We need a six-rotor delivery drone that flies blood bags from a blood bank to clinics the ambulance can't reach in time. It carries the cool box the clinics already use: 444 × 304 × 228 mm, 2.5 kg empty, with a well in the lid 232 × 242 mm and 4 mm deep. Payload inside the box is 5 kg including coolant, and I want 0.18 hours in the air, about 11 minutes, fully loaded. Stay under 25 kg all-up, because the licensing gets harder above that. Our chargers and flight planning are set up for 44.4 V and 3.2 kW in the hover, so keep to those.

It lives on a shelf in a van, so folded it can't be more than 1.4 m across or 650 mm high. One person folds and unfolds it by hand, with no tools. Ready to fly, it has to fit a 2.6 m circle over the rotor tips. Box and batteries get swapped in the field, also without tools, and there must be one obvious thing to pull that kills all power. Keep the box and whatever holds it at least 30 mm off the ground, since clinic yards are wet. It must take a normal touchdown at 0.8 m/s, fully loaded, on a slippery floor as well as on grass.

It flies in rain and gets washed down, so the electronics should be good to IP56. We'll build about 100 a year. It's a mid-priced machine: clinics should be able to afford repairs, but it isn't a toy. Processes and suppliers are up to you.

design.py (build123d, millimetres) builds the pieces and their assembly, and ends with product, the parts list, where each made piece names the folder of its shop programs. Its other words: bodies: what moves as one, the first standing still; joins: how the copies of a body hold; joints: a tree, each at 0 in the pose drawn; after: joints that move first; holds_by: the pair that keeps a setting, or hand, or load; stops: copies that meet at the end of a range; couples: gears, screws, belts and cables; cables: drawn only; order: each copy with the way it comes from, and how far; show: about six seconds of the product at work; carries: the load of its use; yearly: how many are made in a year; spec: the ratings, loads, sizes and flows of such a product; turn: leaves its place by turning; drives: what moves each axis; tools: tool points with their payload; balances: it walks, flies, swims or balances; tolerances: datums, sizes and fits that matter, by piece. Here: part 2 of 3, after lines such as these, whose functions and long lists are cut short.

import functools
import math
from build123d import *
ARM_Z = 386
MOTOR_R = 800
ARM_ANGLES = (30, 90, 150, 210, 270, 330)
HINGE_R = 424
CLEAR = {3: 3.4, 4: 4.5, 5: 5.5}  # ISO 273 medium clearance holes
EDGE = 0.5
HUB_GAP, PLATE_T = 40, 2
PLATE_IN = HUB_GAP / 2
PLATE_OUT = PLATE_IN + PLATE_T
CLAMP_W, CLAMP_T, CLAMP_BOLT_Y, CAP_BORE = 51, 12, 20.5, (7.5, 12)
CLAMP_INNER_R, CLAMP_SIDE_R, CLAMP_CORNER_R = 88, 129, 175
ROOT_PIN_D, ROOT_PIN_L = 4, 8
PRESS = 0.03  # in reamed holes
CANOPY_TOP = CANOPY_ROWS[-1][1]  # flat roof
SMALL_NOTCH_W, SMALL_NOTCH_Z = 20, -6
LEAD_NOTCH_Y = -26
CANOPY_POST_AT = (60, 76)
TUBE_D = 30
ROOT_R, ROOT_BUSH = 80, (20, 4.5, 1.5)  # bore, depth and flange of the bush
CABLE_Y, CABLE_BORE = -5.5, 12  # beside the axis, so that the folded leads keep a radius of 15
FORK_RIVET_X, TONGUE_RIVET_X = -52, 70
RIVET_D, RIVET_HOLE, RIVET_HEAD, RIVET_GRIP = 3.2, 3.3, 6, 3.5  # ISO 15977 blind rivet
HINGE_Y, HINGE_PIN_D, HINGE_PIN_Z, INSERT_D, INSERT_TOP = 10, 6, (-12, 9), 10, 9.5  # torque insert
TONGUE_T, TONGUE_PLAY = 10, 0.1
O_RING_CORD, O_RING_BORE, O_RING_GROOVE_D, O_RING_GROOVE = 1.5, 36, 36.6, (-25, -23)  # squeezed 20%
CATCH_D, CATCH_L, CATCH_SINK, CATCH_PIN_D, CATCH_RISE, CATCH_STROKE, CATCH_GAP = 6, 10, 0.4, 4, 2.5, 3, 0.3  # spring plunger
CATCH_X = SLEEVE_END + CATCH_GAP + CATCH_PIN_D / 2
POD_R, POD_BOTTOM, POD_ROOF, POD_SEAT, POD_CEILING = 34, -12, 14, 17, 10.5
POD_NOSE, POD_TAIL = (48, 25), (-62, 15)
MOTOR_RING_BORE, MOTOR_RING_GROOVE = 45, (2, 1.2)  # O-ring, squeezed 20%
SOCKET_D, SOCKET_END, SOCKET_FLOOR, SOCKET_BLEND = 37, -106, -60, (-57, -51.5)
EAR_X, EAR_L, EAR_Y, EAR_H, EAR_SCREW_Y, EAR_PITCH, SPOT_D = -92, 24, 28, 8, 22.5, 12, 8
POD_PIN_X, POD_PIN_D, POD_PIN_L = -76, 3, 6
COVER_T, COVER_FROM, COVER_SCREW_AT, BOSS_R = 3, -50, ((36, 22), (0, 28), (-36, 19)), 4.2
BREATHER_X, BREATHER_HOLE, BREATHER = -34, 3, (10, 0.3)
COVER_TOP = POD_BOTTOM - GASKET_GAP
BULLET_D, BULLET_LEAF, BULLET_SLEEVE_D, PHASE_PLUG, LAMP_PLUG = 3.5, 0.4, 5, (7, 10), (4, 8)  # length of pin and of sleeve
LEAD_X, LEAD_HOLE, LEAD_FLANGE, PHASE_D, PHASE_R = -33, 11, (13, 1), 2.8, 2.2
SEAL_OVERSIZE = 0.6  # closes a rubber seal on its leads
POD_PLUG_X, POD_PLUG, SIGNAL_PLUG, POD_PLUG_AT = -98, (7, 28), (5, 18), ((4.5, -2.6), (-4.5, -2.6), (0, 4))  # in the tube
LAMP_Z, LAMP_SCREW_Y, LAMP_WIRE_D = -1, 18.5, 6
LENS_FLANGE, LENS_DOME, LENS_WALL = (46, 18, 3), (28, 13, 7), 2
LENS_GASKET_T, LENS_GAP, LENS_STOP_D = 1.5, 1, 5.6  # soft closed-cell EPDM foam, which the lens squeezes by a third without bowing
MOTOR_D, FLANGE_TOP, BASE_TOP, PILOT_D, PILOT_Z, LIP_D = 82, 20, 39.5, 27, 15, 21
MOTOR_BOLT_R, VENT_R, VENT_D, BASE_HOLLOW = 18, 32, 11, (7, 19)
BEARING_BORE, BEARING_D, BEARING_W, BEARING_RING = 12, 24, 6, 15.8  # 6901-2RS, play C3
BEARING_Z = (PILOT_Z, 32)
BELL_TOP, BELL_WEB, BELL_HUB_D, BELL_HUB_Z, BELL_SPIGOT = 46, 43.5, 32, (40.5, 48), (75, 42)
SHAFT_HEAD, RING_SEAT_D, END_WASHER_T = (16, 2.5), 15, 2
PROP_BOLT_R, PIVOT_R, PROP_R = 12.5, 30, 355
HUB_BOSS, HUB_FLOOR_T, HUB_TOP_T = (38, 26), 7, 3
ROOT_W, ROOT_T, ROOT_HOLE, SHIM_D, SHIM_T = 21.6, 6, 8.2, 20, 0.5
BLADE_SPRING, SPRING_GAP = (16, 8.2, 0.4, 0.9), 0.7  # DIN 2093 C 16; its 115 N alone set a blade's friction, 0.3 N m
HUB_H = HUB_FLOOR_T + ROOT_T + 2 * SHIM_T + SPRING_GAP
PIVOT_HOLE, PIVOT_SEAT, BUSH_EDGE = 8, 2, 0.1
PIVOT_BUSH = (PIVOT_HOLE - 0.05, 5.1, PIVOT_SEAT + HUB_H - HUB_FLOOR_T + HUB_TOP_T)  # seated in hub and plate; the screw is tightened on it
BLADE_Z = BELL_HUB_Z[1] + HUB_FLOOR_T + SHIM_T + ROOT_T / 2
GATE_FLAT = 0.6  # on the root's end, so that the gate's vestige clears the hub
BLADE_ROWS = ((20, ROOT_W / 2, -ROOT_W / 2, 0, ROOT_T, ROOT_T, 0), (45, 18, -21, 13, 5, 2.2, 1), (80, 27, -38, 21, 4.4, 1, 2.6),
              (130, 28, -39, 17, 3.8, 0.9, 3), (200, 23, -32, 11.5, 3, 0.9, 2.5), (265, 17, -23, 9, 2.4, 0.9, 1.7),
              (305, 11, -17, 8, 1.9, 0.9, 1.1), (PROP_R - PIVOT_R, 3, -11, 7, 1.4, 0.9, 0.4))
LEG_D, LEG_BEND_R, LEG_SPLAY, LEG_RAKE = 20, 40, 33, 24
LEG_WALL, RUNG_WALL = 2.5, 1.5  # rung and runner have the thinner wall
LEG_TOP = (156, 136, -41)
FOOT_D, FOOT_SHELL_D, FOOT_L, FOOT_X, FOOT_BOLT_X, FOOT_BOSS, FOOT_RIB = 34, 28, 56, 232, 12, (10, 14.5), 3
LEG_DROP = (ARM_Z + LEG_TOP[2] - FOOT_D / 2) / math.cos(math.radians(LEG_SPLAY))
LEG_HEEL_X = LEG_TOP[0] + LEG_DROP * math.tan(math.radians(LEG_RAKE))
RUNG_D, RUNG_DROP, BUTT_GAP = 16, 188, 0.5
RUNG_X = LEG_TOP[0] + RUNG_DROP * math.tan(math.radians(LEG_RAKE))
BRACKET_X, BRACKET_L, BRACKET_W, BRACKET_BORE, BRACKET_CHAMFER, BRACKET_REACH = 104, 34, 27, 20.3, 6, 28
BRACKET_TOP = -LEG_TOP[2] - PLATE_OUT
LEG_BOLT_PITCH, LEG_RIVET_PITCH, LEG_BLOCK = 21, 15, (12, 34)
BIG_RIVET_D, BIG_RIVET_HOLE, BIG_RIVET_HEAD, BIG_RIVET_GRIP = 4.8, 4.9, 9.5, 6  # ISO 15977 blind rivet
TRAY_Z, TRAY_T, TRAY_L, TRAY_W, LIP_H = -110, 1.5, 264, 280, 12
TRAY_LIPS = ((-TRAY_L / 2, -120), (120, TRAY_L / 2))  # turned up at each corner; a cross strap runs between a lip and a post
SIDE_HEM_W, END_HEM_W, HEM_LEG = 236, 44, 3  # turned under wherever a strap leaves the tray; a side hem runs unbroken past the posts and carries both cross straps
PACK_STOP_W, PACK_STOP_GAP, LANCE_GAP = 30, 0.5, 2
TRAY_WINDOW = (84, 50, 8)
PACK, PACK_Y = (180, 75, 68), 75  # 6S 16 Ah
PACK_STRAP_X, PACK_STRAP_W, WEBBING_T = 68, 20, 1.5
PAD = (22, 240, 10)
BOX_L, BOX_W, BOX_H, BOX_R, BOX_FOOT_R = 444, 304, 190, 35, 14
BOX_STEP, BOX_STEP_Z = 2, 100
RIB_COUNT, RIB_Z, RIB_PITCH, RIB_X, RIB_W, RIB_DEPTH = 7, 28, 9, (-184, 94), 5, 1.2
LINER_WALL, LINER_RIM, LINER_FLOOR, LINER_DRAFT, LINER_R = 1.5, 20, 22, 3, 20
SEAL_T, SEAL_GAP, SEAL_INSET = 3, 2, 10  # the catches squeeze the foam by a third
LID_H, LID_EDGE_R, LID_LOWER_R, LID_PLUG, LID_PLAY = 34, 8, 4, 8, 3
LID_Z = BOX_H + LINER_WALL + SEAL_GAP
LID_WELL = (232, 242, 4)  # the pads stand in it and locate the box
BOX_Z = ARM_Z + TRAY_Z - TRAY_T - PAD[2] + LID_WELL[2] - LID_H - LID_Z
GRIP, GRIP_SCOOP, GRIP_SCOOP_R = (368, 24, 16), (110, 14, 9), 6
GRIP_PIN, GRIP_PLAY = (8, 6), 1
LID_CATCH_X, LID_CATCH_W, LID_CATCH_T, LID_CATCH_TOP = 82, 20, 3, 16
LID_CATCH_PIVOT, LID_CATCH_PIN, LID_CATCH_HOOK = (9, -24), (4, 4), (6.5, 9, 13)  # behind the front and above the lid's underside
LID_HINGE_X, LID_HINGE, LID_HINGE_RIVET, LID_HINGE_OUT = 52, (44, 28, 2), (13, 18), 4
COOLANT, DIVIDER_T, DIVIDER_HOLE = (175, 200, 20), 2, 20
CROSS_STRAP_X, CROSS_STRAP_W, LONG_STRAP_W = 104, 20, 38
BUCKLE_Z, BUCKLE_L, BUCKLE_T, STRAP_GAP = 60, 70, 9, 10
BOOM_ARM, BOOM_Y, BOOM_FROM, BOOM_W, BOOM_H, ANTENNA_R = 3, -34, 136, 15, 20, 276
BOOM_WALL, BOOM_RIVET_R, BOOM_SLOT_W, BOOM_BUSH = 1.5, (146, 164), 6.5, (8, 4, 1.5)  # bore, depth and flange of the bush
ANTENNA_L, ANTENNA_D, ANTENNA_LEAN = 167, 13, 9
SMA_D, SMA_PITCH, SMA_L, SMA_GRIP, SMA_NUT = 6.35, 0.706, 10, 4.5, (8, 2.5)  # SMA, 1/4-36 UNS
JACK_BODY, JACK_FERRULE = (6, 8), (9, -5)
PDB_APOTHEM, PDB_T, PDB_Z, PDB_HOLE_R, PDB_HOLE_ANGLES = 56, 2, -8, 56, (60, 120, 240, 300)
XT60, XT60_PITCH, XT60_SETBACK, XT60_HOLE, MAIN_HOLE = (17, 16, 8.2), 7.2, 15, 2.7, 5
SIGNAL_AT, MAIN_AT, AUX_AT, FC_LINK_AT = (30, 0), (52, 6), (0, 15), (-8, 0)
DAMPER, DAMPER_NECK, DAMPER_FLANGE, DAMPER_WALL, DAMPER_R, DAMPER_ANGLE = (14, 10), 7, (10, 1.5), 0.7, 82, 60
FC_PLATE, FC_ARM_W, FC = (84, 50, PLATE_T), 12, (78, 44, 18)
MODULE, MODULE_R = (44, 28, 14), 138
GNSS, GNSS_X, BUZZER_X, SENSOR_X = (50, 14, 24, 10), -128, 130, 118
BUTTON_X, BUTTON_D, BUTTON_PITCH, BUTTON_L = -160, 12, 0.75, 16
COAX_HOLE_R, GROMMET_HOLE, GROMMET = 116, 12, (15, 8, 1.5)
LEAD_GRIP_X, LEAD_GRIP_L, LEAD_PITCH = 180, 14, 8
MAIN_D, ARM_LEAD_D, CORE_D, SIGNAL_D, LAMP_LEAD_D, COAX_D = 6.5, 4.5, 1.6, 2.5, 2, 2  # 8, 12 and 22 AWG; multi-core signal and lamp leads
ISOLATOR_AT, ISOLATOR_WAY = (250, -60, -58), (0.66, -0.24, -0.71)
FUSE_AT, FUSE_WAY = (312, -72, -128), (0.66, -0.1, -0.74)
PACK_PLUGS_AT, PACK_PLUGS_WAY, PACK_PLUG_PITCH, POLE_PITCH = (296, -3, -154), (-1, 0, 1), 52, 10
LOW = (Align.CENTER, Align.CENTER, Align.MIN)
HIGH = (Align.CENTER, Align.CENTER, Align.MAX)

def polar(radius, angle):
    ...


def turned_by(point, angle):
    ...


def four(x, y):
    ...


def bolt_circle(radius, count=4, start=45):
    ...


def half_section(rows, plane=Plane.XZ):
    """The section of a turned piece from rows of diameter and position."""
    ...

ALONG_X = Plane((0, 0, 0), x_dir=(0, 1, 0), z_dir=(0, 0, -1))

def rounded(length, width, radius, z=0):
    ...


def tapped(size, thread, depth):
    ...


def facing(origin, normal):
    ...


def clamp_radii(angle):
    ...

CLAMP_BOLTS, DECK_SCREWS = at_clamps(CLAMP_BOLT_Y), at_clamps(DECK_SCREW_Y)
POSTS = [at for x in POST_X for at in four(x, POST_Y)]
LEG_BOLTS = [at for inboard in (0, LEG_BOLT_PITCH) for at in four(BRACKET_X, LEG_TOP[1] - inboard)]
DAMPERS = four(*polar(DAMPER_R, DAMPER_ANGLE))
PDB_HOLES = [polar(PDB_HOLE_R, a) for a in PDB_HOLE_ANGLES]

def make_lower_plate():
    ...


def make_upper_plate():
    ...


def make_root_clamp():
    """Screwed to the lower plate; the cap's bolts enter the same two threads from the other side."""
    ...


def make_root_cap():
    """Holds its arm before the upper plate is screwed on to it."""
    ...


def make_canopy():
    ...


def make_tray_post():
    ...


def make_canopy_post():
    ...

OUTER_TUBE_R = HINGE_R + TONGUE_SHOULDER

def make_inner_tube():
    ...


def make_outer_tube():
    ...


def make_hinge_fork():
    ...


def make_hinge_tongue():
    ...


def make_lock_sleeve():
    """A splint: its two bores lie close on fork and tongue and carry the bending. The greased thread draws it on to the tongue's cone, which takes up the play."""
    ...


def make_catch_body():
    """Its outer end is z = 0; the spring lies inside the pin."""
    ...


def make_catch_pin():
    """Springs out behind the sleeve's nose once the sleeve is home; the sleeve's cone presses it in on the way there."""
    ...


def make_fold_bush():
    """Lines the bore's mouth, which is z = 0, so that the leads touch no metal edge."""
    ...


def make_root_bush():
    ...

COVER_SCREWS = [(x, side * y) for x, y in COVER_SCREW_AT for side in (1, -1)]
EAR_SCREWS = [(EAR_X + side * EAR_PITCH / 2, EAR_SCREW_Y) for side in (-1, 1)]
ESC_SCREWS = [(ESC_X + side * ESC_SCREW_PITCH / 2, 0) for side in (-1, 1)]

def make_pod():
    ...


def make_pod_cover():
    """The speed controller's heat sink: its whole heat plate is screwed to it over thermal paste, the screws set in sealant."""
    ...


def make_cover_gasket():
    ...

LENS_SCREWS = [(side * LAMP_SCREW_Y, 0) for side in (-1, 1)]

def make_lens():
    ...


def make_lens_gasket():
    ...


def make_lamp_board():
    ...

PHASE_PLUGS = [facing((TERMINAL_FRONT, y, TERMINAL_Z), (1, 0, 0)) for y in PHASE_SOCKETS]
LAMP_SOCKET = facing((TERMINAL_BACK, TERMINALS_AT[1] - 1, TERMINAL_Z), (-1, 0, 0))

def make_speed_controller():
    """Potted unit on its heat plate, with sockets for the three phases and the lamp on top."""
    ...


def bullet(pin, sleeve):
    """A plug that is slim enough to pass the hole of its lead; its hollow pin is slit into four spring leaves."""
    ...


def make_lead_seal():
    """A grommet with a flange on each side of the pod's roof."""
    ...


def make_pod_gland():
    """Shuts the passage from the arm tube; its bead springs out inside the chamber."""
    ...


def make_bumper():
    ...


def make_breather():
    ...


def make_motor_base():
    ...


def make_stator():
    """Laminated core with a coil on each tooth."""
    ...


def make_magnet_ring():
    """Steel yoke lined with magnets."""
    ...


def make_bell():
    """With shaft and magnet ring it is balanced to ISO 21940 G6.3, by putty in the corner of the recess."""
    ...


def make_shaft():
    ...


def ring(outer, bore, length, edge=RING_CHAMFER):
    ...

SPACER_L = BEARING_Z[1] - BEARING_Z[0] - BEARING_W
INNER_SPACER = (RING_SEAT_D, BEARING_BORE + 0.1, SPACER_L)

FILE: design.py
OUTER_SPACER = (BEARING_D - 0.1, LIP_D, SPACER_L)
END_WASHER = (RING_SEAT_D, CLEAR[5], END_WASHER_T)


def make_inner_spacer():
    return ring(*INNER_SPACER)


def make_outer_spacer():
    return ring(*OUTER_SPACER)


def make_end_washer():
    return ring(*END_WASHER)


# ---------------------------------------------------------------- propellers
PIVOTS = [(side * PIVOT_R, 0) for side in (1, -1)]


def make_blade_hub():
    with BuildPart() as hub:
        with BuildSketch():
            SlotCenterToCenter(2 * PIVOT_R, HUB_BOSS[1])
        extrude(amount=HUB_FLOOR_T)
        with BuildSketch():
            Rectangle(*HUB_BOSS[:2])
        extrude(amount=HUB_H)
        with Locations((0, 0, HUB_H)):
            Hole(SHAFT_HEAD[0] / 2)
            with Locations(*bolt_circle(PROP_BOLT_R)):
                Hole(CLEAR[3] / 2)
        with Locations(*[(x, y, HUB_FLOOR_T) for x, y in PIVOTS]):
            CounterBoreHole(5 / 2, PIVOT_HOLE / 2, PIVOT_SEAT)  # M5
    return hub.part


def make_blade_plate():
    with BuildPart() as plate:
        with BuildSketch():
            SlotCenterToCenter(2 * PIVOT_R, HUB_BOSS[1])
            Circle(SHAFT_HEAD[0] / 2 - 2, mode=Mode.SUBTRACT)
            with Locations(*bolt_circle(PROP_BOLT_R)):
                Circle(CLEAR[3] / 2, mode=Mode.SUBTRACT)
            with Locations(*PIVOTS):
                Circle(PIVOT_HOLE / 2, mode=Mode.SUBTRACT)
        extrude(amount=HUB_TOP_T)
    return plate.part


def make_blade_shim():
    with BuildPart() as shim:
        with BuildSketch():
            Circle(SHIM_D / 2)
            Circle(ROOT_HOLE / 2, mode=Mode.SUBTRACT)
        extrude(amount=SHIM_T)
    return shim.part


def make_pivot_bush():
    return ring(*PIVOT_BUSH, BUSH_EDGE)


def aerofoil(row, hand, side):
    """Points from leading to trailing edge on the upper (1) or lower (-1) skin, or on the camber line (0)."""
    station, lead, trail, angle, thick, land, camber = row
    points = []
    for u in (0, 0.06, 0.17, 0.33, 0.5, 0.67, 0.84, 1):
        y = lead + (trail - lead) * u
        swell = math.sin(math.pi * u ** 0.62)
        z = y * math.tan(math.radians(angle)) + 4 * camber * u * (1 - u) + side * (land + (thick - land) * swell) / 2
        points.append(Vector(station, hand * y, z))
    return points


def blade_section(row, hand):
    upper, lower = aerofoil(row, hand, 1), aerofoil(row, hand, -1)
    with BuildLine() as outline:
        Spline(upper)
        Line(upper[-1], lower[-1])
        Spline(lower[::-1])
        Line(lower[0], upper[0])
    return Face(outline.wire())


def blade(hand):
    """Blades are weighed on a knife edge at the pivot and paired within 15 g mm, which leaves 2 N of unbalance at full speed."""
    with BuildPart() as piece:
        loft([blade_section(row, hand) for row in BLADE_ROWS])
        with BuildSketch():
            Circle(ROOT_W / 2)
            Rectangle(BLADE_ROWS[0][0], ROOT_W, align=(Align.MIN, Align.CENTER))
            Circle(ROOT_HOLE / 2, mode=Mode.SUBTRACT)
            with Locations((GATE_FLAT - ROOT_W / 2, 0)):
                Rectangle(ROOT_W, ROOT_W, align=(Align.MAX, Align.CENTER), mode=Mode.SUBTRACT)
        extrude(amount=ROOT_T / 2, both=True)
    return piece.part


def make_blade_ccw():
    return blade(1)


def make_blade_cw():
    return blade(-1)


# ---------------------------------------------------------------- skids
LEG_START = BRACKET_X - BRACKET_L / 2
BRACKET_TAP = (9, 12)  # M5: thread, drill
PLUMB = (0, *polar(-1, LEG_SPLAY))  # straight down, seen in the plane of a skid
LEG_RIVETS = [(side * LEG_RIVET_PITCH / 2, 0) for side in (-1, 1)]


def leg_holes(hand):
    """Place on the tube's axis, side that is drilled, diameter and depth."""
    rivets = [((hand * BRACKET_X + x, 0, 0), PLUMB, BIG_RIVET_HOLE, LEG_D / 2) for x, _ in LEG_RIVETS]
    return [*rivets, ((hand * (FOOT_X + FOOT_BOLT_X), -LEG_DROP, 0), (0, 0, 1), CLEAR[4], LEG_D + 3)]


def leg(hand):
    with BuildPart() as piece:
        with BuildLine() as path:
            corners = ((LEG_START, 0), (LEG_TOP[0], 0), (LEG_HEEL_X, -LEG_DROP), (FOOT_X + BUTT_GAP, -LEG_DROP))
            FilletPolyline([(hand * x, y) for x, y in corners], radius=LEG_BEND_R)
        with BuildSketch(Plane.YZ.offset(hand * LEG_START)):
            Circle(LEG_D / 2)
            Circle(LEG_D / 2 - LEG_WALL, mode=Mode.SUBTRACT)
        sweep(path=path.wire())
        for at, way, d, depth in leg_holes(hand):
            with Locations(facing(at, way) * Pos(0, 0, LEG_D / 2)):
                Hole(d / 2, depth)
    return piece.part


def make_right_leg():
    return leg(1)


def make_left_leg():
    return leg(-1)


def make_runner():
    with BuildPart() as runner:
        with BuildSketch(Plane.YZ):
            Circle(LEG_D / 2)
            Circle(LEG_D / 2 - RUNG_WALL, mode=Mode.SUBTRACT)
        extrude(amount=FOOT_X - BUTT_GAP, both=True)
        with GridLocations(2 * (FOOT_X - FOOT_BOLT_X), 0, 2, 1):
            Hole(CLEAR[4] / 2)
    return runner.part


def make_rung():
    with BuildPart() as rung:
        with BuildSketch(Plane.YZ):
            Circle(RUNG_D / 2)
            Circle(RUNG_D / 2 - RUNG_WALL, mode=Mode.SUBTRACT)
        extrude(amount=RUNG_X, both=True)
        for hand in (1, -1):  # coped to the legs
            with Locations(facing((hand * RUNG_X, 0, 0), (-hand * math.tan(math.radians(LEG_RAKE)), 1, 0))):
                Cylinder(LEG_D / 2, 3 * LEG_D, mode=Mode.SUBTRACT)
    return rung.part


FOOT_BORE, FOOT_SPLIT = LEG_D, 0.3


def make_foot_shell():
    """One of two like halves that clamp a runner to a leg and carry the aircraft on their ribs."""
    with BuildPart() as shell:
        end = FOOT_L / 2
        rows = [(FOOT_BORE, -end), (FOOT_SHELL_D - 2, EDGE - end), (FOOT_SHELL_D, 2 - end)]
        for x in (7 - end, 0, end - 7):
            rows += [(FOOT_SHELL_D, x - FOOT_RIB / 2 - 1), (FOOT_D, x - FOOT_RIB / 2), (FOOT_D, x + FOOT_RIB / 2), (FOOT_SHELL_D, x + FOOT_RIB / 2 + 1)]
        revolve(half_section(rows + [(FOOT_SHELL_D, end - 2), (FOOT_SHELL_D - 2, end - EDGE), (FOOT_BORE, end)], ALONG_X), Axis.X)
        split(bisect_by=Plane.XY.offset(FOOT_SPLIT))
        with Locations((FOOT_BOLT_X, 0, FOOT_BOSS[1]), (-FOOT_BOLT_X, 0, FOOT_BOSS[1])):
            Cone(FOOT_BOSS[0] / 2 + 0.3, FOOT_BOSS[0] / 2, 3.5, align=HIGH)
            Hole(CLEAR[4] / 2)
    return shell.part


def make_leg_bracket():
    """About the leg's axis; the gusset reaches inboard, to the screw that holds the leg from splaying."""
    with BuildPart() as bracket:
        side, foot = BRACKET_W / 2, BRACKET_W / 2 - BRACKET_CHAMFER
        with BuildSketch(Plane.YZ):
            Polygon((-side, BRACKET_TOP), (-side, -foot), (-foot, -side), (foot, -side), (BRACKET_REACH, BRACKET_REACH - foot - side), (BRACKET_REACH, BRACKET_TOP), align=None)
        extrude(amount=BRACKET_L / 2, both=True)
        bore = [(0, -BRACKET_L / 2), (BRACKET_BORE + 1, -BRACKET_L / 2), (BRACKET_BORE, EDGE - BRACKET_L / 2)]
        revolve(half_section(bore + [(d, -x) for d, x in reversed(bore)], ALONG_X), Axis.X, mode=Mode.SUBTRACT)
        with Locations((0, 0, BRACKET_TOP)):
            Hole(5 / 2, BRACKET_TOP)  # M5
        with Locations((0, LEG_BOLT_PITCH, BRACKET_TOP)):
            add(tapped(5, *BRACKET_TAP), mode=Mode.SUBTRACT)
        with Locations(*[facing((x, y, -side), (0, 0, -1)) for x, y in LEG_RIVETS]):
            Hole(BIG_RIVET_HOLE / 2, side)
    return bracket.part


def make_leg_block():
    """Stands between the plates over a bracket, so that both plates carry the leg."""
    with BuildPart() as block:
        Box(*LEG_BLOCK, HUB_GAP)
        with GridLocations(0, LEG_BOLT_PITCH, 1, 2):
            Hole(CLEAR[5] / 2)
    return block.part


# ---------------------------------------------------------------- battery bay
STRAP_SLOT = (PACK_STRAP_W + 2, 4, 1.5)
STRAP_SLOTS = [at for side in (-1, 1) for at in four(PACK_STRAP_X, PACK_Y + side * (PACK[1] + WEBBING_T) / 2)]
HEM_R = 2 * TRAY_T
STOP_ROOT_X = -PACK[0] / 2 - PACK_STOP_GAP - HEM_R
# Each flange: the middle of the edge that it leaves, the direction in which it leaves it, and its width
LIPS = [*[(((a + b) / 2, side * TRAY_W / 2), side * 90, b - a) for a, b in TRAY_LIPS for side in (1, -1)], *[((STOP_ROOT_X, side * PACK_Y), 0, PACK_STOP_W) for side in (1, -1)]]
HEMS = [*[((0, side * TRAY_W / 2), side * 90, SIDE_HEM_W) for side in (1, -1)], ((TRAY_L / 2, 0), 0, END_HEM_W), ((-TRAY_L / 2, 0), 180, END_HEM_W)]


def tray_floor():
    """The flat part of the tray; the end stop of each pack is turned up out of the window under it."""
    with BuildSketch() as floor:
        Rectangle(TRAY_L, TRAY_W)
        with GridLocations(0, 2 * PACK_Y, 1, 2):
            RectangleRounded(*TRAY_WINDOW, mode=Mode.SUBTRACT)
            with Locations((STOP_ROOT_X, 0)):
                Rectangle(-STOP_ROOT_X, PACK_STOP_W + 2 * LANCE_GAP, align=(Align.MIN, Align.CENTER), mode=Mode.SUBTRACT)
        with Locations(*STRAP_SLOTS):
            RectangleRounded(*STRAP_SLOT, mode=Mode.SUBTRACT)
        with Locations(*POSTS):
            Circle(CLEAR[4] / 2, mode=Mode.SUBTRACT)
    return floor.sketch


def lip_section():
    with BuildSketch(Plane.XZ) as section:
        with Locations((0, HEM_R)):
            Circle(HEM_R)
            Circle(HEM_R - TRAY_T, mode=Mode.SUBTRACT)
            Rectangle(HEM_R, HEM_R, align=(Align.MIN, Align.MAX), mode=Mode.INTERSECT)
        with Locations((HEM_R - TRAY_T, HEM_R)):
            Rectangle(TRAY_T, LIP_H - HEM_R, align=Align.MIN)
    return section.sketch


def hem_section():
    with BuildSketch(Plane.XZ) as section:
        with Locations((0, TRAY_T - HEM_R)):
            Circle(HEM_R)
            Circle(HEM_R - TRAY_T, mode=Mode.SUBTRACT)
            Rectangle(HEM_R, 2 * HEM_R, align=(Align.MIN, Align.CENTER), mode=Mode.INTERSECT)
        with Locations((0, TRAY_T - 2 * HEM_R)):
            Rectangle(HEM_LEG, TRAY_T, align=(Align.MAX, Align.MIN))
    return section.sketch


def make_tray():
    with BuildPart() as tray:
        extrude(tray_floor(), TRAY_T)
        for section, flanges in ((lip_section(), LIPS), (hem_section(), HEMS)):
            for root, angle, width in flanges:
                extrude(Pos(root) * Rot(0, 0, angle) * section, width / 2, both=True)
    return tray.part


def make_box_pad():
    with BuildPart() as pad:
        extrude(rounded(*PAD[:2], 4), PAD[2])
    return pad.part


def make_battery():
    with BuildPart() as pack:
        Box(*PACK, align=LOW)
        fillet(pack.edges(), 4)
    return pack.part


def make_pack_strap():
    with BuildPart() as strap:
        with BuildSketch(Plane.YZ):
            with Locations((0, (PACK[2] - TRAY_T) / 2)):
                RectangleRounded(PACK[1] + 2 * WEBBING_T, PACK[2] + TRAY_T + 2 * WEBBING_T, WEBBING_T + EDGE)
                RectangleRounded(PACK[1], PACK[2] + TRAY_T, EDGE, mode=Mode.SUBTRACT)
        extrude(amount=PACK_STRAP_W / 2, both=True)
    return strap.part


# ---------------------------------------------------------------- cool box
def box_outline(inset, z):
    return rounded(BOX_L - 2 * inset, BOX_W - 2 * inset, BOX_R - inset, z)


def box_form():
    with BuildPart() as form:
        extrude(box_outline(BOX_STEP, 0), BOX_STEP_Z)
        fillet(form.edges().group_by(Axis.Z)[0], BOX_FOOT_R)
        loft([box_outline(BOX_STEP, BOX_STEP_Z), box_outline(0, BOX_STEP_Z + 2 * BOX_STEP)], ruled=True)
        extrude(box_outline(0, BOX_STEP_Z + 2 * BOX_STEP), BOX_H - BOX_STEP_Z - 2 * BOX_STEP)
        face = BOX_W / 2 - BOX_STEP
        for side in (1, -1):  # ribs along each long wall, and an upright groove in line with each catch
            with BuildSketch(Plane.YZ.offset(-side * sum(RIB_X) / 2)):
                with Locations(*[(0, RIB_Z + i * RIB_PITCH) for i in range(RIB_COUNT)]):
                    Polygon([(side * face, -side * RIB_W / 2), (side * face, side * RIB_W / 2), (side * (face - RIB_DEPTH), 0)], align=None)
            extrude(amount=(RIB_X[1] - RIB_X[0]) / 2, both=True, mode=Mode.SUBTRACT)
        with Locations(*four(LID_CATCH_X, BOX_W / 2)):
            Box(RIB_W, 2 * (BOX_STEP + RIB_DEPTH + 0.3), BOX_H - LID_CATCH_W, align=LOW, mode=Mode.SUBTRACT)
    return form.part


LID_HINGE_Y, LID_HINGE_Z = BOX_W / 2 + LID_HINGE_OUT, LID_Z - SEAL_GAP / 2


LID_CATCHES = [Pos(side * LID_CATCH_X, -BOX_W / 2, 0) for side in (-1, 1)]
ALONG_CATCH = (Align.CENTER, Align.MIN, Align.MIN)


@functools.cache
def catch_rooms():
    """What tub, liner and lid leave free for the catches, about the lid's underside."""
    (pivot_y, pivot_z), (reach, ledge, top), width = LID_CATCH_PIVOT, LID_CATCH_HOOK, LID_CATCH_W + 1
    with BuildPart() as rooms:
        with Locations(*LID_CATCHES):
            with Locations((0, 0, pivot_z - 12)):
                Box(width, LID_CATCH_T + 0.2, LID_H - GRIP[2] - pivot_z + 12, align=ALONG_CATCH)
                Box(width, pivot_y + 5, 22, align=ALONG_CATCH)
            with Locations((0, 0, ledge)):
                Box(width, reach + 1, top - ledge + 2, align=ALONG_CATCH)
            with Locations((0, pivot_y, pivot_z)):
                Cylinder(LID_CATCH_PIN[0] / 2 + 0.1, width + 2 * LID_CATCH_PIN[1], rotation=(0, 90, 0))
    return rooms.part


def make_lid_catch():
    """Its pivot lies behind the hook, so that it passes its centre as it shuts and the seal's pressure keeps it shut."""
    (pivot_y, pivot_z), (reach, ledge, top), t = LID_CATCH_PIVOT, LID_CATCH_HOOK, LID_CATCH_T
    with BuildPart() as catch:
        with BuildSketch(Plane.YZ):
            Polygon((0, pivot_z - 4), (pivot_y, pivot_z - 4), (pivot_y, pivot_z + 4), (t, pivot_z + 8), (t, ledge), (reach - 1, ledge), (reach, ledge + EDGE), (reach, top), (t, top),
                    (1, LID_CATCH_TOP), (0, LID_CATCH_TOP), align=None)
            with Locations(LID_CATCH_PIVOT):
                Circle(4)
        extrude(amount=LID_CATCH_W / 2, both=True)
        with Locations((0, pivot_y, pivot_z)):
            Cylinder(LID_CATCH_PIN[0] / 2, LID_CATCH_W + 2 * LID_CATCH_PIN[1], rotation=(0, 90, 0))
    return catch.part


def make_tub():
    """Shell and foam are drawn as one solid."""
    with BuildPart() as tub:
        add(box_form())
        add(liner_form(LINER_WALL), mode=Mode.SUBTRACT)
        add(Pos(0, 0, LID_Z) * catch_rooms(), mode=Mode.SUBTRACT)
    return tub.part


def liner_form(grow=0, top=BOX_H + LINER_WALL):
    """The cold room, grown outward by a wall."""
    depth = top - LINER_FLOOR + grow
    with BuildPart() as form:
        mouth = rounded(BOX_L - 2 * (LINER_RIM - grow), BOX_W - 2 * (LINER_RIM - grow), LINER_R + 8 + grow, top)
        extrude(mouth, depth, dir=(0, 0, -1), taper=LINER_DRAFT)
        fillet(form.edges().group_by(Axis.Z)[0], LINER_R / 2 + grow)
    return form.part


def make_liner():
    with BuildPart() as liner:
        extrude(box_outline(0, BOX_H), LINER_WALL)
        add(liner_form(LINER_WALL))
        add(liner_form(), mode=Mode.SUBTRACT)
        add(Pos(0, 0, LID_Z) * catch_rooms(), mode=Mode.SUBTRACT)
    return liner.part


def lid_plug():
    rim = LINER_RIM + LID_PLAY
    return rounded(BOX_L - 2 * rim, BOX_W - 2 * rim, LINER_R + 8)


GRIP_Z = LID_H - GRIP[2] / 2
GRIP_ARM_X = (GRIP[0] - GRIP[2]) / 2


def make_lid():
    """Shell and foam are drawn as one solid, above the lid's underside."""
    length, width, height = GRIP
    with BuildPart() as lid:
        extrude(box_outline(0, 0), LID_H)
        fillet(lid.edges().group_by(Axis.Z)[-1], LID_EDGE_R)
        fillet(lid.edges().group_by(Axis.Z)[0], LID_LOWER_R)
        extrude(lid_plug(), LID_PLUG, dir=(0, 0, -1), taper=3)
        fillet(lid.edges().group_by(Axis.Z)[0], LID_LOWER_R)
        extrude(rounded(*LID_WELL[:2], 5, LID_H), -LID_WELL[2], mode=Mode.SUBTRACT)
        with BuildSketch(Plane.XY.offset(LID_H)):  # the recess of the handle
            with Locations((0, -BOX_W / 2)):
                Rectangle(length + 2 * GRIP_PLAY, 2 * (width + GRIP_PLAY))
            with Locations((GRIP_ARM_X, height / 2 + GRIP_PLAY), (-GRIP_ARM_X, height / 2 + GRIP_PLAY)):
                Rectangle(height + 2 * GRIP_PLAY, BOX_W / 2, align=(Align.CENTER, Align.MAX))
        extrude(amount=-height, mode=Mode.SUBTRACT)
        with Locations((GRIP_ARM_X, 0, GRIP_Z), (-GRIP_ARM_X, 0, GRIP_Z)):
            Cylinder(GRIP_PIN[0] / 2 + 0.1, height + 2 * GRIP_PIN[1] + GRIP_PLAY, rotation=(0, 90, 0), mode=Mode.SUBTRACT)
        add(catch_rooms(), mode=Mode.SUBTRACT)
    return lid.part


def make_lid_grip():
    """The carrying handle, folded into the lid, about its pivots; raised, it stands over the middle of the box."""
    length, width, height = GRIP
    with BuildPart() as grip:
        with BuildSketch(Plane.YZ) as section:
            with Locations(((width - BOX_W) / 2, 0)):
                Rectangle(width, height)
            fillet(section.vertices().group_by(Axis.Y)[-1].sort_by(Axis.X)[0], LID_EDGE_R)
        extrude(amount=length / 2, both=True)
        with BuildSketch(Plane.XY.offset(-height / 2)):
            with Locations((0, -BOX_W / 2)):
                RectangleRounded(GRIP_SCOOP[0], 2 * GRIP_SCOOP[1], GRIP_SCOOP_R)
        extrude(amount=GRIP_SCOOP[2], mode=Mode.SUBTRACT)
        with Locations((GRIP_ARM_X, 0, 0), (-GRIP_ARM_X, 0, 0)):
            Box(height, BOX_W / 2 - width, height, align=(Align.CENTER, Align.MAX, Align.CENTER))
            Cylinder(height / 2, height, rotation=(0, 90, 0))
            Cylinder(GRIP_PIN[0] / 2, height + 2 * GRIP_PIN[1], rotation=(0, 90, 0))
    return grip.part


def make_lid_seal():
    """Closed-cell foam, stretched round the lid's plug."""
    with BuildPart() as seal:
        extrude(box_outline(SEAL_INSET, 0) - lid_plug(), SEAL_T)
    return seal.part


def make_divider():
    with BuildPart() as divider:
        with BuildSketch():
            RectangleRounded(2 * COOLANT[0] + 36, COOLANT[1] + 46, LINER_R + 2)
            with GridLocations(80, 70, 4, 3):
                Circle(DIVIDER_HOLE / 2, mode=Mode.SUBTRACT)
        extrude(amount=DIVIDER_T)
    return divider.part


def hinge_leaf(side):
    """About the pin; the fixed leaf (-1) has the pin and the outer knuckles."""
    length, height, thick = LID_HINGE
    with BuildPart() as leaf:
        with Locations((0, thick / 2 - LID_HINGE_OUT, side * (height + LID_HINGE_OUT) / 2)):
            Box(length, thick, height - LID_HINGE_OUT)
        for x, width in ((0, length / 2 - 0.4),) if side > 0 else ((-length * 3 / 8, length / 4), (length * 3 / 8, length / 4)):
            with Locations((x, 0, 0)):
                Cylinder(LID_HINGE_OUT - 0.2, width, rotation=(0, 90, 0))
            with Locations((x, thick / 2 - LID_HINGE_OUT, side * LID_HINGE_OUT / 2)):
                Box(width, thick, LID_HINGE_OUT)
        Cylinder(1.55 if side > 0 else 1.5, length, rotation=(0, 90, 0), mode=Mode.SUBTRACT if side > 0 else Mode.ADD)
        with Locations(*[facing((dx, thick - LID_HINGE_OUT, side * LID_HINGE_RIVET[1]), (0, 1, 0)) for dx in (-LID_HINGE_RIVET[0], LID_HINGE_RIVET[0])]):
            Cone(BIG_RIVET_HEAD / 2, BIG_RIVET_D / 2, BIG_RIVET_D / 3, align=LOW)
    return leaf.part


def strap_turns(half, tray_half, lift):
    """The rounds that a strap passes, from its buckle up over the tray and back under the box: centre and radius."""
    lid, tray = LID_Z + LID_H, ARM_Z + TRAY_Z - BOX_Z + lift
    side = [((half - LID_EDGE_R, lid - LID_EDGE_R), LID_EDGE_R), ((tray_half, tray - HEM_R), HEM_R)]
    foot = ((half - BOX_FOOT_R, BOX_FOOT_R - lift), BOX_FOOT_R)
    return side + [((-x, z), r) for (x, z), r in (side[1], side[0], foot)] + [foot]


def strap_path(half, tray_half, lift):
    """Each round with the directions of its radius where the strap meets and leaves it."""
    turns = strap_turns(half, tray_half, lift)
    ways = [0]
    for (a, ra), (b, rb) in zip(turns, turns[1:]):
        way = math.degrees(math.atan2(b[1] - a[1], b[0] - a[0]) - math.acos((ra - rb) / math.dist(a, b)))
        ways.append(way % 360)
    return [(centre, r, start, end) for (centre, r), start, end in zip(turns, ways, ways[1:] + [360])]


def strap(half, tray_half, lift, width):
    with BuildPart() as band:
        with BuildSketch(Plane.XZ):
            with BuildLine():
                for out in (0, WEBBING_T):
                    here = Vector(half + out, BUCKLE_Z + STRAP_GAP / 2)
                    for centre, r, start, end in strap_path(half, tray_half, lift):
                        arc = CenterArc(centre, r + out, start, end - start)
                        Line(here, arc @ 0)
                        here = arc @ 1
                    Line(here, (half + out, BUCKLE_Z - STRAP_GAP / 2))
                for z in (BUCKLE_Z + STRAP_GAP / 2, BUCKLE_Z - STRAP_GAP / 2):
                    Line((half, z), (half + WEBBING_T, z))
            make_face()
        extrude(amount=width / 2, both=True)
    return band.part


CROSS_STRAP = (BOX_W / 2, TRAY_W / 2, 0, CROSS_STRAP_W)
LONG_STRAP = (BOX_L / 2, TRAY_L / 2, WEBBING_T, LONG_STRAP_W)


def make_cross_strap():
    return strap(*CROSS_STRAP)


def make_long_strap():
    return strap(*LONG_STRAP)


def buckle(width):
    """Cam buckle; the ends of the webbing lie in its slots, on either side of the cam."""
    with BuildPart() as unit:
        extrude(rounded(BUCKLE_L, width + 8, 5, -BOX_STEP), BUCKLE_T + BOX_STEP)
        chamfer(unit.edges().group_by(Axis.Z)[-1], 2.5)
        with GridLocations(BUCKLE_L + STRAP_GAP, 0, 2, 1):
            Box(BUCKLE_L, width, WEBBING_T, align=LOW, mode=Mode.SUBTRACT)
        with Locations((0, 0, BUCKLE_T)):
            Box(BUCKLE_L / 2, width - 4, 2, align=LOW)
    return unit.part


# ---------------------------------------------------------------- antennas and electronics
BOOM_END = ANTENNA_R + 10


def make_boom():
    """Box tube; lengths count from the hub's centre. The two jacks slide into its slotted end with their leads on."""
    with BuildPart() as boom:
        with BuildSketch(Plane.YZ.offset(BOOM_FROM)):
            Rectangle(BOOM_W, BOOM_H)
            Rectangle(BOOM_W - 2 * BOOM_WALL, BOOM_H - 2 * BOOM_WALL, mode=Mode.SUBTRACT)
        extrude(amount=BOOM_END - BOOM_FROM)
        extrude(boom_slot(), BOOM_H, both=True, mode=Mode.SUBTRACT)
        with Locations(*[(r, 0, 0) for r in BOOM_RIVET_R]):
            Cylinder(RIVET_HOLE / 2, BOOM_H, align=HIGH, mode=Mode.SUBTRACT)
    return boom.part


def boom_slot():
    with BuildSketch() as slot:
        with Locations((BOOM_END, 0)):
            SlotCenterToCenter(2 * (BOOM_END - ANTENNA_R), BOOM_SLOT_W)
    return slot.sketch


def make_antenna_jack():
    """Right-angle SMA bulkhead jack, whose flange bears on z = 0."""
    with BuildPart() as jack:
        with BuildSketch():
            RegularPolygon(9.5 / 2, 6, major_radius=False, rotation=30)
        extrude(amount=-2)
        Box(JACK_BODY[0], JACK_BODY[0], JACK_BODY[1], align=HIGH)
        with Locations(facing((0, 0, JACK_FERRULE[1]), (-1, 0, 0))):
            Cylinder(COAX_D / 2 + 0.6, JACK_FERRULE[0], align=LOW)
        Cylinder(SMA_D / 2, SMA_L, align=LOW)
        with Locations((0, 0, SMA_L)):
            CounterBoreHole(1 / 2, 4.6 / 2, 2, 5)  # for the plug's outer contact and centre pin
    return jack.part


def make_jack_nut():
    """With its lock washer."""
    with BuildPart() as nut:
        with BuildSketch():
            RegularPolygon(SMA_NUT[0] / 2, 6, major_radius=False)
        extrude(amount=SMA_NUT[1])
        Cylinder(10 / 2, EDGE, align=LOW)
        Hole(SMA_D / 2)
    return nut.part


def antenna(lean):
    """Its coupling nut screws on to the jack; the whip swivels on it."""
    with BuildPart() as whip:
        barrel = [(0, SMA_GRIP - 4.5), (0.9, SMA_GRIP - 4.5), (0.9, SMA_GRIP - 2), (4.5, SMA_GRIP - 2), (4.5, SMA_GRIP), (SMA_D, SMA_GRIP), (SMA_D, 0), (ANTENNA_D - 1, 0), (ANTENNA_D - 1, 16), (0, 16)]
        revolve(half_section(barrel), Axis.Z)
        with Locations((0, 0, 18)):
            Sphere(ANTENNA_D / 2 + EDGE)
        rows = [(0, 0), (ANTENNA_D, 0), (ANTENNA_D, 55), (ANTENNA_D - 4, 90), (5, ANTENNA_L - 20), (3, ANTENNA_L - 18), (0, ANTENNA_L - 18)]
        knuckle = Plane((0, 0, 18), x_dir=(0, 1, 0), z_dir=(*polar(1, 90 - lean)[:1], 0, polar(1, 90 - lean)[1]))
        revolve(knuckle * half_section(rows), Axis(knuckle.origin, knuckle.z_dir))
    return whip.part


def make_power_board():
    with BuildPart() as board:
        with BuildSketch() as outline:
            RegularPolygon(PDB_APOTHEM, 6, major_radius=False)
            fillet(outline.vertices(), 6)
            with Locations(*PDB_HOLES):
                Circle(3.2 / 2, mode=Mode.SUBTRACT)
            with Locations(*[(MAIN_AT[0], side * MAIN_AT[1]) for side in (-1, 1)]):
                Circle(MAIN_HOLE / 2, mode=Mode.SUBTRACT)
            with Locations(*[turned_by((PDB_APOTHEM - XT60_SETBACK, side * XT60_PITCH / 2), a) for a in ARM_ANGLES for side in (-1, 1)]):
                Circle(XT60_HOLE / 2, mode=Mode.SUBTRACT)
        extrude(amount=PDB_T)
    return board.part


def make_controller_plate():
    with BuildPart() as plate:
        with BuildSketch():
            RectangleRounded(*FC_PLATE[:2], 6)
            for angle in (DAMPER_ANGLE, -DAMPER_ANGLE):
                SlotCenterToCenter(2 * DAMPER_R, FC_ARM_W, rotation=angle)
            with GridLocations(48, 0, 2, 1):
                RectangleRounded(18, 24, 5, mode=Mode.SUBTRACT)
            with Locations(*DAMPERS):
                Circle(DAMPER_NECK / 2, mode=Mode.SUBTRACT)
        extrude(amount=FC_PLATE[2])
    return plate.part


def case(length, width, height, corner=3):
    with BuildPart() as unit:
        extrude(rounded(length, width, corner), height)
        chamfer(unit.edges().group_by(Axis.Z)[-1], 1)
    return unit.part


def make_damper():
    """A hollow ball that is buttoned into both plates. Four carry 0.11 kg at 22 Hz; the rotors turn at 41 to 57 Hz."""
    (d, h), (flange, lip), bore = DAMPER, DAMPER_FLANGE, DAMPER_NECK - 3
    foot = [(flange, 0), (DAMPER_NECK, 0), (DAMPER_NECK, -PLATE_T), (flange, -PLATE_T), (flange - 2, -PLATE_T - lip), (bore, -PLATE_T - lip), (bore, DAMPER_WALL), (flange - DAMPER_WALL, DAMPER_WALL)]
    with BuildPart() as damper:
        with BuildSketch(Plane.XZ):
            with BuildLine():
                low, high = Polyline([(across / 2, z) for across, z in foot]), Polyline([(across / 2, h - z) for across, z in foot])
                ThreePointArc(low @ 0, (d / 2, h / 2), high @ 0)
                ThreePointArc(low @ 1, (d / 2 - DAMPER_WALL, h / 2), high @ 1)
            make_face()
        revolve(axis=Axis.Z)
    return damper.part


def make_arming_button():
    """Its bezel bears on z = 0, and the key points down."""
    with BuildPart() as button:
        revolve(half_section([(0, -3.5), (8, -3.5), (9, -3), (9, -2), (14, -2), (16, -1), (16, 0), (BUTTON_D, 0), (BUTTON_D, BUTTON_L - 4), (BUTTON_D - 3, BUTTON_L - 4),
                              (BUTTON_D - 3, BUTTON_L), (0, BUTTON_L)]), Axis.Z)
    return button.part

def make_satellite_receiver():
    d, h, foot_d, foot_h = GNSS
    with BuildPart() as puck:
        revolve(half_section([(0, 0), (foot_d, 0), (foot_d - 6, foot_h), (d, foot_h), (d, foot_h + h - 4), (d - 8, foot_h + h), (0, foot_h + h)]), Axis.Z)
    return puck.part


SENSOR = (16, 30, 32)
SENSOR_Z = 4


def make_current_sensor():
    with BuildPart() as sensor:
        add(case(*SENSOR, 2))
        with Locations(facing((0, MAIN_AT[1], SENSOR_Z + PLATE_IN), (1, 0, 0))):
            Cylinder(MAIN_D / 2 + 1.5, SENSOR[0], mode=Mode.SUBTRACT)
        with Locations((0, -SENSOR[1] / 2, SENSOR[2])):
            Box(SENSOR[0], SENSOR[1] - 4, 2 * (SENSOR[2] - 16), mode=Mode.SUBTRACT)
    return sensor.part


def make_arm_socket():
    """XT60, mouth at x = 0."""
    with BuildPart() as socket:
        Box(*XT60, align=(Align.MAX, Align.CENTER, Align.MIN))
        with Locations((0, 0, 1)):
            Box(8, XT60[1] - 2, XT60[2] - 2, align=(Align.MAX, Align.CENTER, Align.MIN), mode=Mode.SUBTRACT)
    return socket.part


def make_arm_plug():
    with BuildPart() as plug:
        Box(9, *XT60[1:], align=(Align.MIN, Align.CENTER, Align.MIN))
        with Locations((0, 0, 1)):
            Box(8, XT60[1] - 2 + 2 * PRESS, XT60[2] - 2, align=(Align.MAX, Align.CENTER, Align.MIN))
    return plug.part


def inline_unit(length, width, height):
    """A mated plug pair or a fuse holder, along x."""
    with BuildPart() as unit:
        with BuildSketch(Plane.YZ):
            RectangleRounded(width, height, height / 3)
        extrude(amount=length / 2, both=True)
        chamfer(unit.edges().group_by(Axis.X)[0] + unit.edges().group_by(Axis.X)[-1], 1.5)
        with BuildSketch(Plane.YZ):
            Rectangle(2 * width, 2 * height)
            RectangleRounded(width - 1.6, height - 1.6, height / 3 - 0.8, mode=Mode.SUBTRACT)
        extrude(amount=0.6, both=True, mode=Mode.SUBTRACT)
    return unit.part


# ---------------------------------------------------------------- standard parts
def screw(d, length, head, key, socket_depth):
    with BuildPart() as piece:
        revolve(half_section([(0, -length), (0.77 * d, -length), (d, 0.12 * d - length), (d, 0), *head, (0, head[-1][1])]), Axis.Z)
        with BuildSketch(Plane.XY.offset(head[-1][1])):
            RegularPolygon(key / 2, 6, major_radius=False)
        extrude(amount=-socket_depth, mode=Mode.SUBTRACT)
    return piece.part


def cap_screw(d, length):
    head, key = {3: (5.5, 2.5), 4: (7, 3), 5: (8.5, 4)}[d]
    return screw(d, length, [(head, 0), (head, 0.9 * d), (0.9 * head, d)], key, 0.55 * d)


def button_screw(d, length):
    head, key = {3: (5.7, 2), 4: (7.6, 2.5), 5: (9.5, 3)}[d]
    high = 0.55 * d
    return screw(d, length, [(head, 0), (head, 0.15 * high), (0.9 * head, 0.4 * high), (0.45 * head, high)], key, 0.6 * high)


def lock_nut(d, flats, body, high):
    with BuildPart() as nut:
        with BuildSketch():
            RegularPolygon(flats / 2, 6, major_radius=False)
        extrude(amount=body)
        with Locations((0, 0, body)):
            Cone(0.47 * flats, 0.4 * flats, high - body, align=LOW)
        Hole(d / 2)
    return nut.part


def plain_nut(d, flats, high):
    with BuildPart() as nut:
        with BuildSketch():
            RegularPolygon(flats / 2, 6, major_radius=False)
            Circle(d / 2, mode=Mode.SUBTRACT)
        extrude(amount=high)
    return nut.part


def dowel(d, length):
    return ring(d, 0, length, d / 10)


def blind_rivet(d, head, grip):
    """As set."""
    with BuildPart() as rivet:
        tail = [(0, -grip - 0.6 * d), (d, -grip - 0.6 * d), (1.4 * d, -grip - d / 4), (d, -grip + 0.1)]
        revolve(half_section([*tail, (d, 0), (head, 0), (head, 0.4), (d, d / 3), (0, d / 3)]), Axis.Z)
    return rivet.part


def o_ring(bore):
    with BuildPart() as piece:
        Torus((bore + O_RING_CORD) / 2, O_RING_CORD / 2)
    return piece.part


def make_blade_spring():
    """At its free height, which hangs from z = 0."""
    outer, bore, thick, high = BLADE_SPRING
    with BuildPart() as spring:
        revolve(half_section([(bore, 0), (bore, -thick), (outer, -high), (outer, thick - high)]), Axis.Z)
    return spring.part


def make_boom_bush():
    bore, depth, flange = BOOM_BUSH
    with BuildPart() as bush:
        with BuildSketch(Plane.YZ):
            RectangleRounded(BOOM_W, BOOM_H, 1)
        extrude(amount=-flange)
        with BuildSketch(Plane.YZ):
            RectangleRounded(BOOM_W - 2 * BOOM_WALL + SEAL_OVERSIZE, BOOM_H - 2 * BOOM_WALL + SEAL_OVERSIZE, 1)
        extrude(amount=depth)
        with Locations(facing((depth, 0, 0), (1, 0, 0))):
            Hole(bore / 2)
    return bush.part


def make_grommet():
    flange, bore, lip = GROMMET
    with BuildPart() as grommet:
        revolve(half_section([(bore, -lip), (flange, -lip), (flange, 0), (GROMMET_HOLE, 0), (GROMMET_HOLE, PLATE_T), (flange, PLATE_T), (flange, PLATE_T + lip), (bore, PLATE_T + lip)]), Axis.Z)
    return grommet.part


LEAD_GRIP_H = PLATE_IN + SMALL_NOTCH_Z


def make_lead_grip():
    """Fills the canopy's notch round the two main leads."""
    with BuildPart() as grip:
        with BuildSketch(Plane.YZ):
            RectangleRounded(SMALL_NOTCH_W, LEAD_GRIP_H, 1)
            with GridLocations(LEAD_PITCH, 0, 2, 1):
                Circle(MAIN_D / 2, mode=Mode.SUBTRACT)
        extrude(amount=LEAD_GRIP_L / 2, both=True)
    return grip.part


# ---------------------------------------------------------------- places
HUB = Pos(0, 0, ARM_Z)
FLIP = Rot(180, 0, 0)
ARMS = [HUB * Rot(0, 0, a) for a in ARM_ANGLES]
JOINTS = [arm * Pos(HINGE_R, 0, 0) for arm in ARMS]
PODS = [arm * Pos(MOTOR_R, 0, 0) for arm in ARMS]
LAMPS = [pod * Plane((POD_NOSE[0], 0, LAMP_Z), x_dir=(0, 1, 0), z_dir=(1, 0, 0)).location for pod in PODS]
PROPS = [pod * Rot(0, 0, 90) for pod in PODS]
BLADES = [[prop * Rot(0, 0, turn) * Pos(PIVOT_R, 0, BLADE_Z) for turn in (0, 180)] for prop in PROPS]
SKIDS = [HUB * Rot(0, 0, turn) * Pos(0, -LEG_TOP[1], LEG_TOP[2]) * Rot(90 - LEG_SPLAY, 0, 0) for turn in (0, 180)]
FEET = [skid * Pos(hand * FOOT_X, -LEG_DROP, 0) for skid in SKIDS for hand in (1, -1)]
BRACKETS = [HUB * Rot(0, 0, turn) * Pos(hand * BRACKET_X, -LEG_TOP[1], LEG_TOP[2]) for turn in (0, 180) for hand in (1, -1)]
BOX = Pos(0, 0, BOX_Z)
LID = BOX * Pos(0, 0, LID_Z)
BOOM = ARMS[BOOM_ARM] * Pos(0, BOOM_Y, BOOM_H / 2 - PLATE_IN)
JACKS = [BOOM * Pos(ANTENNA_R, 0, 0) * turn * Pos(0, 0, BOOM_H / 2 - BOOM_WALL) for turn in (Pos(), FLIP)]
CLAMPS = [arm * Pos(r, 0, 0) for arm, a in zip(ARMS, ARM_ANGLES) for r in clamp_radii(a)]
CATCHES = [joint * facing((CATCH_X, TUBE_D / 2 - CATCH_SINK, 0), (0, 1, 0)) for joint in JOINTS]
CROSS_STRAPS = [BOX * Pos(side * CROSS_STRAP_X, 0, 0) * Rot(0, 0, 90) for side in (-1, 1)]
MODULES = [ARMS[k] * Pos(MODULE_R, 0, PLATE_OUT) for k in (0, 5, 2, 3)]


def at(points, z, base=HUB, turn=Pos()):
    return [base * Pos(x, y, z) * turn for x, y in points]


def hanging(centre, way):
    way = Vector(way).normalized()
    return HUB * Plane(centre, x_dir=way, z_dir=way.cross(Vector(0, 0, 1).cross(way))).location


ISOLATOR, FUSE = hanging(ISOLATOR_AT, ISOLATOR_WAY), hanging(FUSE_AT, FUSE_WAY)
PACK_PLUGS = [hanging(PACK_PLUGS_AT, PACK_PLUGS_WAY) * Pos(0, side * PACK_PLUG_PITCH / 2, 0) for side in (1, -1)]
LEAD_GRIP = HUB * Pos(LEAD_GRIP_X, LEAD_NOTCH_Y, LEAD_GRIP_H / 2 - PLATE_IN)


def buckled(place, half):
    return place * Plane((half, 0, BUCKLE_Z), x_dir=(0, 0, 1), z_dir=(1, 0, 0)).location


def each(shape, places):
    return [place * shape for place in places]


def on_pods(shape, points=((0, 0),), z=0, turn=Pos(), bases=PODS):
    return each(shape, [place for base in bases for place in at(points, z, base, turn)])


if __name__ == "__main__":
    TOP_OF_HUB = BELL_HUB_Z[1] + HUB_H
    rivet = blind_rivet(RIVET_D, RIVET_HEAD, RIVET_GRIP)
    assembly = Compound(children=[
        HUB * Pos(0, 0, -PLATE_OUT) * make_lower_plate(),  # Lower plate-1
        HUB * Pos(0, 0, PLATE_IN) * make_upper_plate(),  # Upper plate-1
        *each(make_root_clamp(), [clamp * FLIP for clamp in CLAMPS]),  # Root clamp
        *each(make_root_cap(), CLAMPS),  # Root cap
        *each(cap_screw(4, 16), at(CLAMP_BOLTS, PLATE_IN - CAP_BORE[1])),  # Clamp bolt
        *each(button_screw(4, 8), at(CLAMP_BOLTS, -PLATE_OUT, turn=FLIP) + at(DECK_SCREWS, PLATE_OUT)),  # Plate screw
        *on_pods(dowel(ROOT_PIN_D, ROOT_PIN_L), [(CLAMP_INNER_R, 0)], -PLATE_IN, bases=ARMS),  # Root pin
        HUB * make_canopy(),  # Canopy-1
        *each(make_canopy_post(), at(four(*CANOPY_POST_AT), PLATE_OUT)),  # Canopy post
        *each(button_screw(4, 10), at(four(*CANOPY_POST_AT), PLATE_IN, turn=FLIP) + at(four(*CANOPY_POST_AT), CANOPY_TOP)),  # Canopy screw
        *on_pods(make_inner_tube(), [(ROOT_R, 0)], bases=ARMS),  # Inner tube
        *on_pods(make_root_bush(), [(ROOT_R, 0)], bases=ARMS),  # Root bush
        *each(make_hinge_fork(), JOINTS),  # Hinge fork
        *each(make_hinge_tongue(), JOINTS),  # Hinge tongue
        *each(make_fold_bush(), [joint * facing((0, CABLE_Y, 0), (way, 0, 0)) for joint in JOINTS for way in (1, -1)]),  # Fold bush
        *on_pods(dowel(HINGE_PIN_D, HINGE_PIN_Z[1] - HINGE_PIN_Z[0]), [(0, HINGE_Y)], HINGE_PIN_Z[0], bases=JOINTS),  # Hinge pin
        *on_pods(ring(INSERT_D, HINGE_PIN_D + 0.06, INSERT_TOP + TONGUE_T / 2), [(0, HINGE_Y)], -TONGUE_T / 2, bases=JOINTS),  # Hinge insert
        *each(make_lock_sleeve(), JOINTS),  # Lock sleeve
        *on_pods(o_ring(O_RING_BORE), [(sum(O_RING_GROOVE) / 2, 0)], turn=Rot(0, 90, 0), bases=JOINTS),  # Sleeve ring
        *each(make_catch_body(), CATCHES),  # Catch body
        *each(make_catch_pin(), CATCHES),  # Catch pin
        *on_pods(rivet, [(FORK_RIVET_X, 0), (TONGUE_RIVET_X, 0)], TUBE_D / 2, bases=JOINTS),  # Rivet
        *on_pods(make_outer_tube(), [(OUTER_TUBE_R, 0)], bases=ARMS),  # Outer tube
        *each(make_pod(), PODS),  # Pod
        *on_pods(cap_screw(4, 16), EAR_SCREWS, EAR_H),  # Pod screw
        *on_pods(dowel(POD_PIN_D, POD_PIN_L), [(POD_PIN_X, 0)], SOCKET_D / 2 - POD_PIN_L + EDGE),  # Pod pin
        *each(make_speed_controller(), PODS),  # Speed controller
        *on_pods(button_screw(3, 8), ESC_SCREWS, COVER_TOP - COVER_T, FLIP),  # Controller screw
        *each(bullet(*PHASE_PLUG), [pod * socket for pod in PODS for socket in PHASE_PLUGS]),  # Phase plug
        *each(bullet(*LAMP_PLUG), [pod * LAMP_SOCKET for pod in PODS]),  # Lamp plug
        *each(ring(POD_PLUG[0], 0, POD_PLUG[1], 1), [pod * facing((POD_PLUG_X - POD_PLUG[1] / 2, y, z), (1, 0, 0)) for pod in PODS for y, z in POD_PLUG_AT[:2]]),  # Pod plug
        *each(ring(SIGNAL_PLUG[0], 0, SIGNAL_PLUG[1], 1), [pod * facing((POD_PLUG_X - SIGNAL_PLUG[1] / 2, *POD_PLUG_AT[2]), (1, 0, 0)) for pod in PODS]),  # Signal plug
        *each(make_lead_seal(), [pod * Pos(LEAD_X, 0, 0) for pod in PODS]),  # Lead seal
        *each(make_pod_gland(), PODS),  # Pod gland
        *on_pods(o_ring(MOTOR_RING_BORE), z=POD_SEAT - MOTOR_RING_GROOVE[1] / 2),  # Motor ring
        *on_pods(make_cover_gasket(), z=COVER_TOP),  # Cover gasket
        *on_pods(make_pod_cover(), z=COVER_TOP - COVER_T),  # Pod cover
        *on_pods(make_breather(), [(BREATHER_X, 0)], COVER_TOP),  # Breather
        *on_pods(make_bumper(), z=COVER_TOP - COVER_T),  # Pod bumper
        *on_pods(button_screw(3, 10), COVER_SCREWS, COVER_TOP - COVER_T, FLIP),  # Cover screw
        *each(make_lens_gasket(), LAMPS),  # Lens gasket
        *on_pods(make_lamp_board(), z=LENS_GAP, bases=LAMPS),  # Lamp board
        *on_pods(make_lens(), z=LENS_GAP, bases=LAMPS),  # Lens
        *on_pods(button_screw(3, 8), LENS_SCREWS, LENS_GAP + LENS_FLANGE[2], bases=LAMPS),  # Lens screw
        *each(make_motor_base(), PODS),  # Motor base
        *on_pods(cap_screw(4, 16), bolt_circle(MOTOR_BOLT_R), POD_CEILING, FLIP),  # Motor screw
        *each(make_stator(), PODS),  # Stator
        *each(ring(BEARING_D, BEARING_RING + 0.6, BEARING_W), [pod * Pos(0, 0, z) for pod in PODS for z in BEARING_Z]),  # Bearing outer ring
        *each(ring(BEARING_RING, BEARING_BORE, BEARING_W, 0.1), [pod * Pos(0, 0, z) for pod in PODS for z in BEARING_Z]),  # Bearing inner ring
        *on_pods(make_outer_spacer(), z=BEARING_Z[0] + BEARING_W),  # Outer spacer
        *on_pods(make_inner_spacer(), z=BEARING_Z[0] + BEARING_W),  # Inner spacer
        *each(make_magnet_ring(), PODS),  # Magnet ring
        *each(make_bell(), PROPS),  # Bell
        *each(make_shaft(), PODS),  # Shaft
        *on_pods(make_end_washer(), z=PILOT_Z - END_WASHER_T),  # End washer
        *on_pods(button_screw(5, 10), z=PILOT_Z - END_WASHER_T, turn=FLIP),  # Shaft screw
        *on_pods(make_blade_hub(), z=BELL_HUB_Z[1], bases=PROPS),  # Blade hub
        *on_pods(make_blade_plate(), z=TOP_OF_HUB, bases=PROPS),  # Blade plate
        *on_pods(cap_screw(3, 25), bolt_circle(PROP_BOLT_R), TOP_OF_HUB + HUB_TOP_T, bases=PROPS),  # Propeller screw
        *on_pods(button_screw(5, 18), PIVOTS, TOP_OF_HUB + HUB_TOP_T, bases=PROPS),  # Pivot screw
        *on_pods(make_pivot_bush(), PIVOTS, BELL_HUB_Z[1] + HUB_FLOOR_T - PIVOT_SEAT, bases=PROPS),  # Pivot bush
        *on_pods(make_blade_spring(), PIVOTS, TOP_OF_HUB, bases=PROPS),  # Blade spring
        *each(make_blade_shim(), [root * Pos(0, 0, z) for pair in BLADES for z in (-ROOT_T / 2 - SHIM_T, ROOT_T / 2) for root in pair]),  # Friction washer
        *each(make_blade_ccw(), [root for pair in BLADES[0::2] for root in pair]),  # Blade CCW
        *each(make_blade_cw(), [root for pair in BLADES[1::2] for root in pair]),  # Blade CW
        *each(make_right_leg(), SKIDS),  # Right leg
        *each(make_left_leg(), SKIDS),  # Left leg
        *on_pods(make_rung(), [(0, -RUNG_DROP)], bases=SKIDS),  # Rung
        *on_pods(make_runner(), [(0, -LEG_DROP)], bases=SKIDS),  # Runner
        *each(make_foot_shell(), [foot * turn for foot in FEET for turn in (Pos(), FLIP)]),  # Foot shell
        *on_pods(button_screw(4, 35), [(FOOT_BOLT_X, 0), (-FOOT_BOLT_X, 0)], FOOT_BOSS[1], bases=FEET),  # Foot bolt
        *on_pods(lock_nut(4, 7, 3.2, 5), [(FOOT_BOLT_X, 0), (-FOOT_BOLT_X, 0)], -FOOT_BOSS[1], FLIP, FEET),  # Foot nut
        *each(make_leg_bracket(), BRACKETS),  # Leg bracket
        *on_pods(blind_rivet(BIG_RIVET_D, BIG_RIVET_HEAD, BIG_RIVET_GRIP), LEG_RIVETS, -BRACKET_W / 2, FLIP, BRACKETS),  # Leg rivet
        *each(make_leg_block(), at(four(BRACKET_X, LEG_TOP[1] - LEG_BOLT_PITCH / 2), 0)),  # Leg block
        *each(cap_screw(5, 50), at(LEG_BOLTS, PLATE_OUT)),  # Leg screw
        *each(make_tray_post(), at(POSTS, TRAY_Z)),  # Tray post
        *each(button_screw(4, 10), at(POSTS, -PLATE_IN) + at(POSTS, TRAY_Z - TRAY_T, turn=FLIP)),  # Post screw
        HUB * Pos(0, 0, TRAY_Z - TRAY_T) * make_tray(),  # Battery tray-1
        *each(make_box_pad(), at([(-CROSS_STRAP_X, 0), (CROSS_STRAP_X, 0)], TRAY_Z - TRAY_T - PAD[2])),  # Box pad
